**Hand-over after the visit: cyclone dust separator for workshop vacuums**

The customer sells vacuums to joiners and small workshops, whose filters clog within hours. They want a cyclone dust separator that stands on the user's own airtight barrel, between tool and vacuum. They expect to take 20,000 a year.

**What it must do**
- Drop at least nine tenths of the dust and chips, by mass, into the barrel at 100 to 150 m³/h.
- Cost the vacuum no more than 3 kPa at 150 m³/h.
- Survive a blocked hose: 35 kPa below room pressure.
- Take a 200 N tug on the tool's hose, in line with its port, or a hand leaning on that port as hard, with the lid held rigidly.
- Open with ordinary hand tools to clear a jam, and close airtight again.

**What it must fit**
- The barrel's lid: a 75 mm opening, four M5 bolts on a 95 mm circle, and a flat area 125 mm across.
- Hoses: the tool's comes in from the side, the vacuum's leaves upward. Both ports are trade size 50, with 50 mm bore and 56 mm outside at the mouth. Cuffs of 49.5 to 49.8 mm push in; 55 mm stretch hose goes over.
- Room under a bench: at most 360 mm above the lid, and 220 x 190 mm in plan.
- Mass at most 0.6 kg, as it sits high on a light barrel.

**Where it works**

Indoors, with dry, cold dust. Explosive dust is excluded.

**Who makes it**

A general plastics-goods firm with a toolroom, sheet-metal and machining sections, thermoforming, blow and injection moulding, welding and printing. It buys fasteners, rubber, castings and extrusions from the usual suppliers.

The designer's answer:

## What the air and the hose ask for

In a 50 mm bore, 100 to 150 m³/h is 14 to 21 m/s. On a chamber wall of 71.5 mm radius, 14 m/s gives v²/r = 2,700 m/s², about 280 times gravity. That throws chips and most dust outward without moving parts.

Three loads matter:
- **Blocked hose:** 35 kPa presses the walls inward. It also pushes the head onto its joint with 0.035 x π/4 x (146² − 50²) ≈ 520 N, so suction helps the seal.
- **Tug:** the side port's axis is 266 mm above the lid, so 200 N gives 53 N m at the foot. The port is 45 mm off centre, which adds 9 N m of twist.
- **Leaning hand:** 200 N down near the port's mouth, about 110 mm from the axis, gives 22 N m. The tug governs the foot.

## Getting the stream past itself

| Choice | Option | Verdict |
|---|---|---|
| Entry | Flat roof, tangential port | After one turn the stream is still level with the port and runs into the incoming air |
| | Scroll wrapped outside the chamber | Narrowing evenly over a turn, it adds 56 mm at the port and 28 mm opposite: 149 + 84 = 233 mm; the limit is 220 |
| | **Roof that winds down** | Chosen: it steers the stream under the port |
| Cone | 7° half-angle | The same narrowing needs 267 mm instead of 201, so the height becomes 386 mm; the limit is 360 |
| | **About 9°** | Chosen: 320 mm in all |
| Body | 0.8 mm sheet steel | The cone's skin alone is 79,000 mm² x 0.8 mm, about 0.5 kg, which leaves 0.1 kg for the rest |
| | **Moulded polypropylene (PP)** | Chosen: 450 g complete |
| Joint | Welded | Can't be opened to clear a jam |
| | Band clamp | Holds the 9 N m twist by friction alone |
| | **Screwed ears in lugs** | Chosen: opens, and the lugs back up the screws against twist |

The roof falls 52 mm a turn. The port's bore is 48 mm at its inner end, and the wall is 3 mm, so 52 mm carries the stream just below the incoming air. The roof winds through 330°.

The outlet continues down inside as a vortex finder. It ends about 36 mm below the inlet bore's lower edge, so air can't cross straight to the outlet. Its bore widens downward to 53 mm.

The finder covers about 8 mm of the inlet's width. Moving the port out to clear it would widen the product from 170 to about 187 mm, almost the whole allowance. I accept some pressure loss instead.

## A foot that survives the tug

The bore narrows all the way from rim to spigot, with no ledge for dust. At the spigot's end it is 65 mm, wider than the hose, so what passes the chamber can fall out.

The cone's wall is about 3 mm. Behind the flange's 4.5 mm blend the bore stands nearly upright and leaves about 4 mm, because the tug bends the wall most there. The flange is 5.5 mm thick and 110 mm across.

The bolts stand 45° off the inlet's line, so that two share the pull. Pivoting on the flange's edge, each of the two carries about 280 N. With one bolt in line, that bolt would carry about 330 N.

## An airtight joint that doesn't depend on torque

The cone's eared rim goes up into the head's skirt and stops against eight flat bosses. A tongue on the rim reaches into a groove in the head and leaves 2 mm for a 2.5 mm O-ring: 20% squeeze, whatever the screws' torque. The ring is stretched 2% over a lip on the groove's inner side, which holds it against the vacuum.

Eight screws go up through the ears into blind holes in the lugs. The lugs have the depth for 9 mm of screw; the rim is only 3 mm thick. I estimate the seal's push at 70 N a screw. Under a 7 mm collar on a 3.8 mm hole that is 70 / 27 = 2.6 MPa. A plain 5.5 mm head would give 5.6 MPa, and PP creeps. Tightening adds a preload to both figures, which is still to be worked out.

The screw heads lie inside the skirt. The cone narrows below them, which leaves room for a driver.

## Ports that grip a loose range of cuffs

Both bores narrow inward from 50 mm: the inlet to 48 over 106 mm, the outlet to 49.2 over 40 mm. Cuffs of 49.8 and 49.5 mm therefore wedge about 10 and 25 mm deep. In the outlet a 48 mm shoulder stops the cuff.

## Pieces and how they are made

At 20,000 a year, two single-cavity injection moulds are enough. One closed piece is ruled out, since no core could leave round the finder. Blow moulding controls only the outside, while the tongue and the bore need both faces.

| Piece | Material | Process | What it asks of the shape |
|---|---|---|---|
| Cone, 1 | PP | Injection moulding; core leaves by the wide end, two side splits between rim and flange, fed at the spigot's end | Bore that only widens upward; holes along the pull; sealing face clear of the gate |
| Head, 1 | PP | Injection moulding, three-plate mould with one slide for the inlet's bore and the hollow under the side of its tube, pin gates on the outlet's end | Roof open downward all round; drafted ports; lugs cored by their screw holes |
| O-ring 143 x 2.5, 1 | NBR, 50 Shore A | Bought | Smooth groove |
| Collared screw for plastics 3 x 12, 8 | Zinc-plated steel | Bought | 2.4 mm pilot holes; one size throughout |

The outlet's bore is formed from both ends: the core makes the finder from below and a pin makes the socket from above. They meet at the shoulder.

## Assembly, upside down

1. Lay the head in a nest and stretch the O-ring over its lip.
2. Lower the cone's rim into the skirt, with the flange's holes 45° off the inlet's line.
3. Drive the eight screws crosswise, at about 0.4 N m.
4. Cap the ports and the spigot, and test for leaks under vacuum.

## Check against the brief

| Target | Verdict |
|---|---|
| Nine tenths into the barrel | To be tested |
| At most 3 kPa at 150 m³/h | To be tested; estimated near 2 kPa |
| 35 kPa vacuum | To be tested. Cone: hoop stress 0.035 x 73 / 3 = 0.9 MPa. Buckling as a cylinder of its widest radius, 0.92 E (t/R)^2.5 / (L/R) with E = 1,300 MPa and t = 2.8 mm, is about 110 kPa. Head: not worked out, which must be done before release |
| 200 N on the side port | To be tested; peak at the foot estimated at 18 MPa, or 24 MPa with a bolt in line, against a yield of about 30 |
| Opens with hand tools, closes airtight | Opens: met, eight cross-recessed screws. Airtight: to be tested, also after repeated opening, as the screws reuse threads formed in PP |
| Lid | Met: 74.6 mm spigot in the 75 mm opening, four 5.5 mm holes on 95 mm, 110 mm flange on a 125 mm flat |
| Ports | Met: 50 mm bore and 56 mm outside at both mouths |
| At most 360 mm high | Met: 320 mm |
| At most 220 x 190 mm | Met: 191 x 170 mm over port and lugs |
| At most 0.6 kg | Met: 450 g |
| 20,000 a year | Met by one cavity for each moulding: even at two minutes a shot, 20,000 take about 670 hours a mould |

**Weak spots; tipping and static charge stay open until the instructions named here are written and the customer agrees to them**
- The head fits in eight positions, and four of them put a bolt in line with the tug. The estimated peak then rises to 24 MPa. Nothing in the parts' shape prevents it after a jam. Before release, the lugs must be changed to bar those four positions, or the tug tested in them.
- The flange may lift about 0.6 mm during a full tug, so the lid needs a soft gasket of 2 to 3 mm. Behind it the tapered spigot centres more loosely, with over 1 mm of play.
- A free-standing barrel may tip at about 70 N. The hoses need support, and the instructions in the box must tell the user to tie the barrel to a fixed bench or wall before use.
- The gap round the finder is about 40 mm, so a large offcut from a 50 mm hose can jam there.
- Only about 25 mm of the outlet stands above the roof's highest point for a hose that goes over it.
- Plain PP gathers static charge, which is one more reason to keep explosive dust out. It can also give the user a shock, chiefly from a metal barrel or a conductive hose that it cuts off from earth, so the same instructions must tell the user to earth both before use.

design.py (build123d, millimetres) builds the pieces and their assembly, and ends with product, the parts list, where each made piece names the folder of its shop programs. Its other words: bodies: what moves as one, the first standing still; order: each copy with the way it comes from, and how far; stands: false if it is held, hung or bolted down; mounted: what a wall, door or bench holds; yearly: how many are made in a year; spec: the ratings, loads, sizes and flows of such a product.

FILE: design.py
from functools import cache
from math import radians, tan

from build123d import *


HEIGHT = 320  # from the flange's underside to the outlet's mouth
WALL = 3
CORNER_R = 1  # inside corners
DRAFT, PORT_DRAFT = 1, 0.75  # the ports have their sizes at the mouth and taper from there
SLOPE, PORT_SLOPE = tan(radians(DRAFT)), tan(radians(PORT_DRAFT))
PORT_BORE, PORT_D = 50, 56  # size 50 vacuum port: a cuff goes in, or a 55 hose goes over

# Cone: z = 0 is the flange's underside
FLANGE_D, FLANGE_T, FLANGE_EDGE, FLANGE_BLEND = 110, 5.5, 1, 4.5
BOLTS, BOLT_PCD, BOLT_HOLE = 4, 95, 5.5  # ISO 273 clearance for M5; bolts, washers and gasket go with the user's lid
BOLT_TURN = 45  # the bolts straddle the inlet's line, so that two share a tug on its hose
SPIGOT_D, SPIGOT_TIP_D, SPIGOT_L = 74.6, 71, 10  # enters the 75 opening of the barrel's lid
FOOT_R, CONE_R, CONE_H, CONE_BULGE = 38, 74.5, 228, 1.5
NECK_R, NECK_Z, NECK_H = 35, 4, 9  # the bore stands upright behind the flange's blend, where a tug bends the wall most
FOOT_BORE_R, FOOT_BORE_Z = 38.7, 27  # from here up the wall is even
RIM_T, RIM_PLAY = 3, 0.5  # play a side, for unlike shrinkage of cone and head
TONGUE_R, TONGUE_H, TONGUE_LEAD = 75.5, 6, 0.4  # enters the head's groove and squeezes the seal to 2
CONE_TOP = CONE_H + RIM_T + TONGUE_H

# Head: z = 0 is the skirt's lower edge
SKIRT_R, SKIRT_H, SKIRT_EDGE = 79.5, 16.5, 3.5
LUGS, LUG_TIP, LUG_R, LUG_BLEND = 8, 85, 9, 35  # evenly spaced
SKIRT_WALL, SKIRT_LEAD, SEAT_Z = 2, 0.8, 5.5  # rim and screw heads lie up inside the skirt
LEDGE_Z = SKIRT_H - WALL  # the ledge's underside is the floor of the seal's groove
LIP_R, LIP_T, LIP_H = 72.8, 1.2, 3.5  # the groove's inner wall holds the seal against the vacuum
SEAL_BORE, SEAL_CORD = 143, 2.5  # O-ring, stretched 2% over the lip and squeezed 20%
SCREW_D, SCREW_L, SCREW_PITCH, SCREW_HEAD_D, SCREW_HEAD_H = 3, 12, 1.35, 5.5, 2.5
SCREW_COLLAR_D, SCREW_COLLAR_T = 7, 0.7
SCREW_PCD, SCREW_HOLE, BOSS_D, PILOT_D, PILOT_L = 158, 3.8, 6, 2.4, 9.5
INLET_Y, INLET_Z, INLET_L = 45, 40.5, 106
THROAT_L = 47  # over this length, less a wall, the inlet opens downward into the chamber
INLET_TAPER = 1  # draft a side, outside and in the bore
ROOF_R, ROOF_PITCH, ROOF_TURN = PORT_D / 2 + INLET_TAPER, 52, 330
OUTLET_BLEND, ROOF_BLEND, INLET_EDGE, OUTLET_EDGE = 2, 1, 1, 0.5
SOCKET_L, SOCKET_END = 40, 49.2  # the outlet's bore narrows inward like the inlet's, and wedges a cuff
STOP_BORE, STOP_L = 48, 5  # a shoulder stops the cuff, and runs out below
FINDER_R, FINDER_Z = 28.5, -20  # the vortex finder ends 36 under the inlet's bore
HEAD_Z = CONE_H + RIM_T - SEAT_Z
OUTLET_Z = HEIGHT - HEAD_Z
STOP_Z = OUTLET_Z - SOCKET_L


def lugged(inset):
    """The skirt's outline with its lugs, set in by inset."""
    with BuildSketch() as plan:
        Circle(SKIRT_R - inset)
        with PolarLocations(LUG_R - LUG_TIP, LUGS):
            Circle(LUG_R - inset)
        fillet(plan.vertices(), LUG_BLEND + inset)
    return plan.sketch


def arch(r):
    """The air channel's section where the inlet meets the roof: a half round on drafted legs."""
    with BuildSketch(Plane.YZ) as section:
        with BuildLine():
            top = CenterArc((INLET_Y, INLET_Z), r, DRAFT, 180 - DRAFT)
            foot = r + INLET_Z * SLOPE
            Polyline(top @ 1, (INLET_Y - foot, 0), (INLET_Y + foot, 0), top @ 0)
        make_face()
    return section.sketch


def volute(r, floor):
    """The arch, wound clockwise and downward about the outlet."""
    section = arch(r)
    path = Plane((0, 0, INLET_Z), x_dir=(0, 1, 0), z_dir=(0, 0, -1)) * Helix(ROOF_PITCH, ROOF_PITCH * ROOF_TURN / 360, INLET_Y)
    with BuildPart() as part:
        sweep(section, path, is_frenet=True)
        split(bisect_by=Plane.XY.offset(floor))
    return part.part


def throat(inset, floor, top, narrowing=0):
    """The part of the round chamber that lies under the inlet."""
    section, lean = arch(ROOF_R - inset), (INLET_Z - floor) * SLOPE
    with BuildPart() as part:
        with BuildSketch(Plane.XY.offset(floor)):
            Circle(INLET_Y + ROOF_R - inset + lean)
            split(bisect_by=Plane.YZ.offset(inset - THROAT_L - lean))
        extrude(amount=top - floor, taper=DRAFT)
        extrude(section, INLET_L, dir=Vector(-INLET_L, narrowing).normalized(), mode=Mode.INTERSECT)
    return part.part


def inlet(root_r, mouth_r):
    """A taper on the inlet's axis, from the start of the roof to the mouth."""
    return Solid.make_cone(root_r, mouth_r, INLET_L, Plane((0, INLET_Y, INLET_Z), x_dir=(0, 0, -1), z_dir=(-1, 0, 0)))


def outlet(mouth_r, z):
    """The point (r, z) of a taper that narrows up to the outlet's mouth."""
    return mouth_r + (OUTLET_Z - z) * PORT_SLOPE, z


def turned(*profile):
    """All that lies between the cone's axis and a line of points (r, z), from the bottom up."""
    with BuildPart() as part:
        with BuildSketch(Plane.XZ.rotated((0, 0, 180))):
            Polygon((0, profile[0][1]), *profile, (0, profile[-1][1]), align=None)
        revolve()
    return part.part


def finder(top):
    """The outlet carried down into the chamber as the vortex finder."""
    length = top - FINDER_Z
    return Solid.make_cone(FINDER_R, FINDER_R + length * PORT_SLOPE, length, Plane.XY.offset(FINDER_Z))


outlet_tube = turned(outlet(PORT_D / 2, LEDGE_Z), (PORT_D / 2, OUTLET_Z))
outlet_bore = turned(outlet(PORT_BORE / 2, FINDER_Z), outlet(PORT_BORE / 2, STOP_Z - STOP_L), (STOP_BORE / 2, STOP_Z))
outlet_socket = turned((SOCKET_END / 2, STOP_Z), (PORT_BORE / 2, OUTLET_Z))
inlet_tube = inlet(ROOF_R, PORT_D / 2)
inlet_bore = inlet(PORT_BORE / 2 - INLET_TAPER, PORT_BORE / 2) - finder(OUTLET_Z)


@cache
def head_outside():
    """The head as a solid: skirt, helical roof and both ports."""
    plan, roof = lugged(0), volute(ROOF_R, LEDGE_Z)
    neck = throat(0, LEDGE_Z, INLET_Z, INLET_TAPER)
    with BuildPart() as part:
        extrude(plan, SKIRT_H, taper=DRAFT)
        fillet(part.edges().group_by(Axis.Z)[-1], SKIRT_EDGE)
        for feature in (roof, neck, inlet_tube, outlet_tube):
            add(feature)
        fillet(part.edges(Select.NEW), OUTLET_BLEND)
        foot = part.faces().filter_by(Plane.XY).sort_by(Axis.Z)[1:-1].edges().filter_by(lambda edge: edge.length > SKIRT_R)
        valley = part.edges().sort_by_distance((-THROAT_L - ROOF_R / 3, INLET_Y / 2, SKIRT_H + 2 * WALL))[0]
        fillet([*foot, valley], ROOF_BLEND)  # where the roof meets the skirt, and runs in under the inlet
        fillet(part.faces().sort_by(Axis.X)[0].edges(), INLET_EDGE)
        fillet(part.faces().sort_by(Axis.Z)[-1].edges(), OUTLET_EDGE)
    return part.part


@cache
def head_inside():
    """The room under the roof and in the skirt, with the bosses and the seal's lip standing in it."""
    plan, mouth, floor = lugged(SKIRT_WALL), lugged(SKIRT_WALL - SKIRT_LEAD), LEDGE_Z - WALL / 2
    channel, neck = volute(ROOF_R - WALL, floor), throat(WALL, floor, OUTLET_Z)
    with BuildPart() as part:
        extrude(plan, LEDGE_Z, taper=DRAFT)
        fillet(part.edges().group_by(Axis.Z)[-1], CORNER_R)
        extrude(mouth, 2 * SKIRT_LEAD, taper=30)  # lead-in for the rim
        add(channel - inlet_tube)  # open downward all the way round
        add(neck)
        with BuildSketch(Plane.XY.offset(SEAT_Z)):  # bosses, run into the lugs' tips
            with PolarLocations(SCREW_PCD / 2 + BOSS_D / 2, LUGS):
                SlotCenterToCenter(BOSS_D, BOSS_D)
        extrude(amount=LEDGE_Z - SEAT_Z, taper=-DRAFT, mode=Mode.SUBTRACT)
        with BuildSketch(Plane.XY.offset(SEAT_Z)):
            with PolarLocations(SCREW_PCD / 2, LUGS):
                Circle(PILOT_D / 2)
        extrude(amount=PILOT_L, taper=PORT_DRAFT)
        with BuildSketch(Plane.XZ):  # the seal's lip
            with Locations((LIP_R - LIP_T / 2, LEDGE_Z - LIP_H / 2)):
                Trapezoid(LIP_T, LIP_H, 90 - DRAFT, rotation=180)
        revolve(mode=Mode.SUBTRACT)
        add(finder(OUTLET_Z), mode=Mode.SUBTRACT)
    return part.part


def make_head():
    outside, inside = head_outside(), head_inside()
    with BuildPart() as head:
        add(outside)
        add(finder(0))
        for room in (inside, inlet_bore, outlet_bore, outlet_socket):
            add(room, mode=Mode.SUBTRACT)
    return head.part


@cache
def cone_outside():
    """The cone as a solid: spigot, flange, barrel, eared rim and tongue."""
    plan = lugged(SKIRT_WALL + RIM_PLAY)
    with BuildPart() as part:
        with BuildSketch(Plane.XZ) as profile:
            with BuildLine():
                barrel = SagittaArc((FOOT_R, FLANGE_T), (CONE_R, CONE_H), -CONE_BULGE)
                Polyline(
                    barrel @ 1, (TONGUE_R, CONE_H + RIM_T), (TONGUE_R - TONGUE_H * SLOPE, CONE_TOP), (0, CONE_TOP),
                    (0, -SPIGOT_L), (SPIGOT_TIP_D / 2, -SPIGOT_L), (SPIGOT_D / 2, 0),
                    (FLANGE_D / 2, 0), (FLANGE_D / 2, FLANGE_T - (FLANGE_D / 2 - FOOT_R) * SLOPE), barrel @ 0)
            make_face()
            fillet(profile.vertices().sort_by_distance((FOOT_R, FLANGE_T))[0], FLANGE_BLEND)
            fillet(profile.vertices().sort_by_distance((FLANGE_D / 2, FLANGE_T))[0], FLANGE_EDGE)
            chamfer(profile.vertices().sort_by_distance((TONGUE_R, CONE_TOP))[0], TONGUE_LEAD)
        revolve()
        extrude(Pos(Z=CONE_H) * plan, RIM_T, taper=DRAFT)  # the rim, with an ear in each lug
        fillet(part.edges().filter_by(Plane.XY).sort_by_distance((0, CONE_R, CONE_H))[0], CORNER_R)
    return part.part


@cache
def cone_inside():
    """The bore: it narrows from the rim to the spigot's end, with no ledge for dust."""
    with BuildPart() as part:
        with BuildSketch(Plane.XZ):
            with BuildLine():
                wall = SagittaArc((FOOT_BORE_R, FOOT_BORE_Z), (CONE_R - WALL, CONE_H), -CONE_BULGE)
                Polyline(wall @ 1, (LIP_R + RIM_PLAY - TONGUE_H / 2 * SLOPE, CONE_TOP - TONGUE_H / 2), (LIP_R + RIM_PLAY, CONE_TOP),
                         (0, CONE_TOP), (0, -SPIGOT_L), (SPIGOT_TIP_D / 2 - WALL, -SPIGOT_L),
                         (NECK_R, NECK_Z), (NECK_R + NECK_H * SLOPE, NECK_Z + NECK_H), wall @ 0)
            make_face()
        revolve()
    return part.part


def holes(count, pcd, d, z, depth):
    with BuildPart() as part:
        with BuildSketch(Plane.XY.offset(z)):
            with PolarLocations(pcd / 2, count):
                Circle(d / 2)
        extrude(amount=depth)
    return part.part


bolt_holes = Rot(Z=BOLT_TURN) * holes(BOLTS, BOLT_PCD, BOLT_HOLE, 0, FLANGE_T)
screw_holes = holes(LUGS, SCREW_PCD, SCREW_HOLE, CONE_H, RIM_T)


def make_cone():
    outside, inside = cone_outside(), cone_inside()
    with BuildPart() as cone:
        add(outside)
        for room in (inside, bolt_holes, screw_holes):
            add(room, mode=Mode.SUBTRACT)
    return cone.part


def make_seal():  # stretched on the lip, and drawn round into the two faces that squeeze it
    with BuildPart() as seal:
        Torus(LIP_R + SEAL_CORD / 2, SEAL_CORD / 2)
    return seal.part


def make_screw():  # pan head with a collar that spreads its load on the ear; forms its own thread in the boss
    with BuildPart() as screw:
        with BuildSketch(Plane.XZ) as profile:
            Polygon((0, -SCREW_L), (0.1 * SCREW_D, -SCREW_L), (SCREW_D / 2, 0.8 * SCREW_D - SCREW_L), (SCREW_D / 2, 0),
                    (SCREW_HEAD_D / 2, 0), (SCREW_HEAD_D / 2, SCREW_HEAD_H), (0, SCREW_HEAD_H), align=None)
            fillet(profile.vertices().sort_by_distance((SCREW_HEAD_D / 2, SCREW_HEAD_H))[0], SCREW_HEAD_H / 2)
            Rectangle(SCREW_COLLAR_D / 2, SCREW_COLLAR_T, align=Align.MIN)
        revolve()
        with BuildSketch(Plane.XY.offset(SCREW_HEAD_H)):  # cross recess, square-bottomed
            with PolarLocations(0, 2, angular_range=180):
                Rectangle(SCREW_D, SCREW_D / 4)
        extrude(amount=-SCREW_D / 2, mode=Mode.SUBTRACT)
    return screw.part


if __name__ == "__main__":
    screw = Rot(X=180) * make_screw()
    assembly = Compound(children=[
        Location((0, 0, SPIGOT_L)) * make_cone(),  # Cone-1
        Location((0, 0, SPIGOT_L + HEAD_Z + (SEAT_Z + TONGUE_H + LEDGE_Z) / 2)) * make_seal(),  # Seal-1
        Location((0, 0, SPIGOT_L + HEAD_Z)) * make_head(),  # Head-1
        *[Location((0, 0, SPIGOT_L + CONE_H)) * place * screw for place in PolarLocations(SCREW_PCD / 2, LUGS)],  # Screw
    ])

inlet_at = [5 - INLET_L, INLET_Y, SPIGOT_L + HEAD_Z + INLET_Z]
product = {
    "name": "Cyclone dust separator",
    "yearly": 20000,
    "pieces": {
        "Cone": {"folder": "cone", "material": "PP", "finish": "white plastic"},
        "Head": {"folder": "head", "material": "PP", "finish": "white plastic"},
        "Seal": {"bought": f"ORING {SEAL_BORE}x{SEAL_CORD}, NBR 50 Shore A", "material": "rubber NBR"},
        "Screw": {"bought": f"washer-head tapping screw for plastics {SCREW_D}x{SCREW_L}, collar {SCREW_COLLAR_D}, cross recess",
                  "material": "steel", "finish": "zinc steel",
                  "threads": [{"male": True, "d": SCREW_D, "pitch": -SCREW_PITCH, "from": [0, 0, 0], "to": [0, 0, -SCREW_L]}]},
    },
    "bodies": {"separator": ["Cone-1", "Head-1"]},
    "order": [  # with the head upside down in a nest
        {"put": ["Head-1"]},
        {"put": ["Seal-1"], "from": [0, 0, -1], "travel": 40},
        {"put": ["Cone-1"], "from": [0, 0, -1], "travel": 40},
        {"put": [f"Screw-{n + 1}" for n in range(LUGS)], "from": [0, 0, -1], "travel": 20},
    ],
    "stands": False,
    "mounted": ["Cone-1"],  # bolted to the barrel's lid
    "spec": {
        "size": [INLET_L + LUG_TIP, 2 * LUG_TIP, HEIGHT + SPIGOT_L],
        "grams": 450,
        "mates": [
            ["Cone-1", f"PCD {BOLT_PCD}"],
            ["Cone-1", "lid opening 75"],
            ["Head-1", f"inlet hose {PORT_BORE}"],
            ["Head-1", f"outlet hose {PORT_BORE}"],
        ],
        "flows": [{"of": "air", "bar": -0.35, "in": inlet_at, "out": [0, 0, SPIGOT_L + HEIGHT - 5], "bore": PORT_BORE - 2 * INLET_TAPER}],
        "loads": [
            {"in": "Cone-1", "bar": -0.35},  # blocked hose
            {"on": "Head-1", "newtons": 200, "way": [0, 0, -1], "at": inlet_at},  # a hand leans on the inlet
            {"on": "Head-1", "newtons": 200, "way": [-1, 0, 0], "at": inlet_at},  # hard tug on the hose
        ],
    },
}
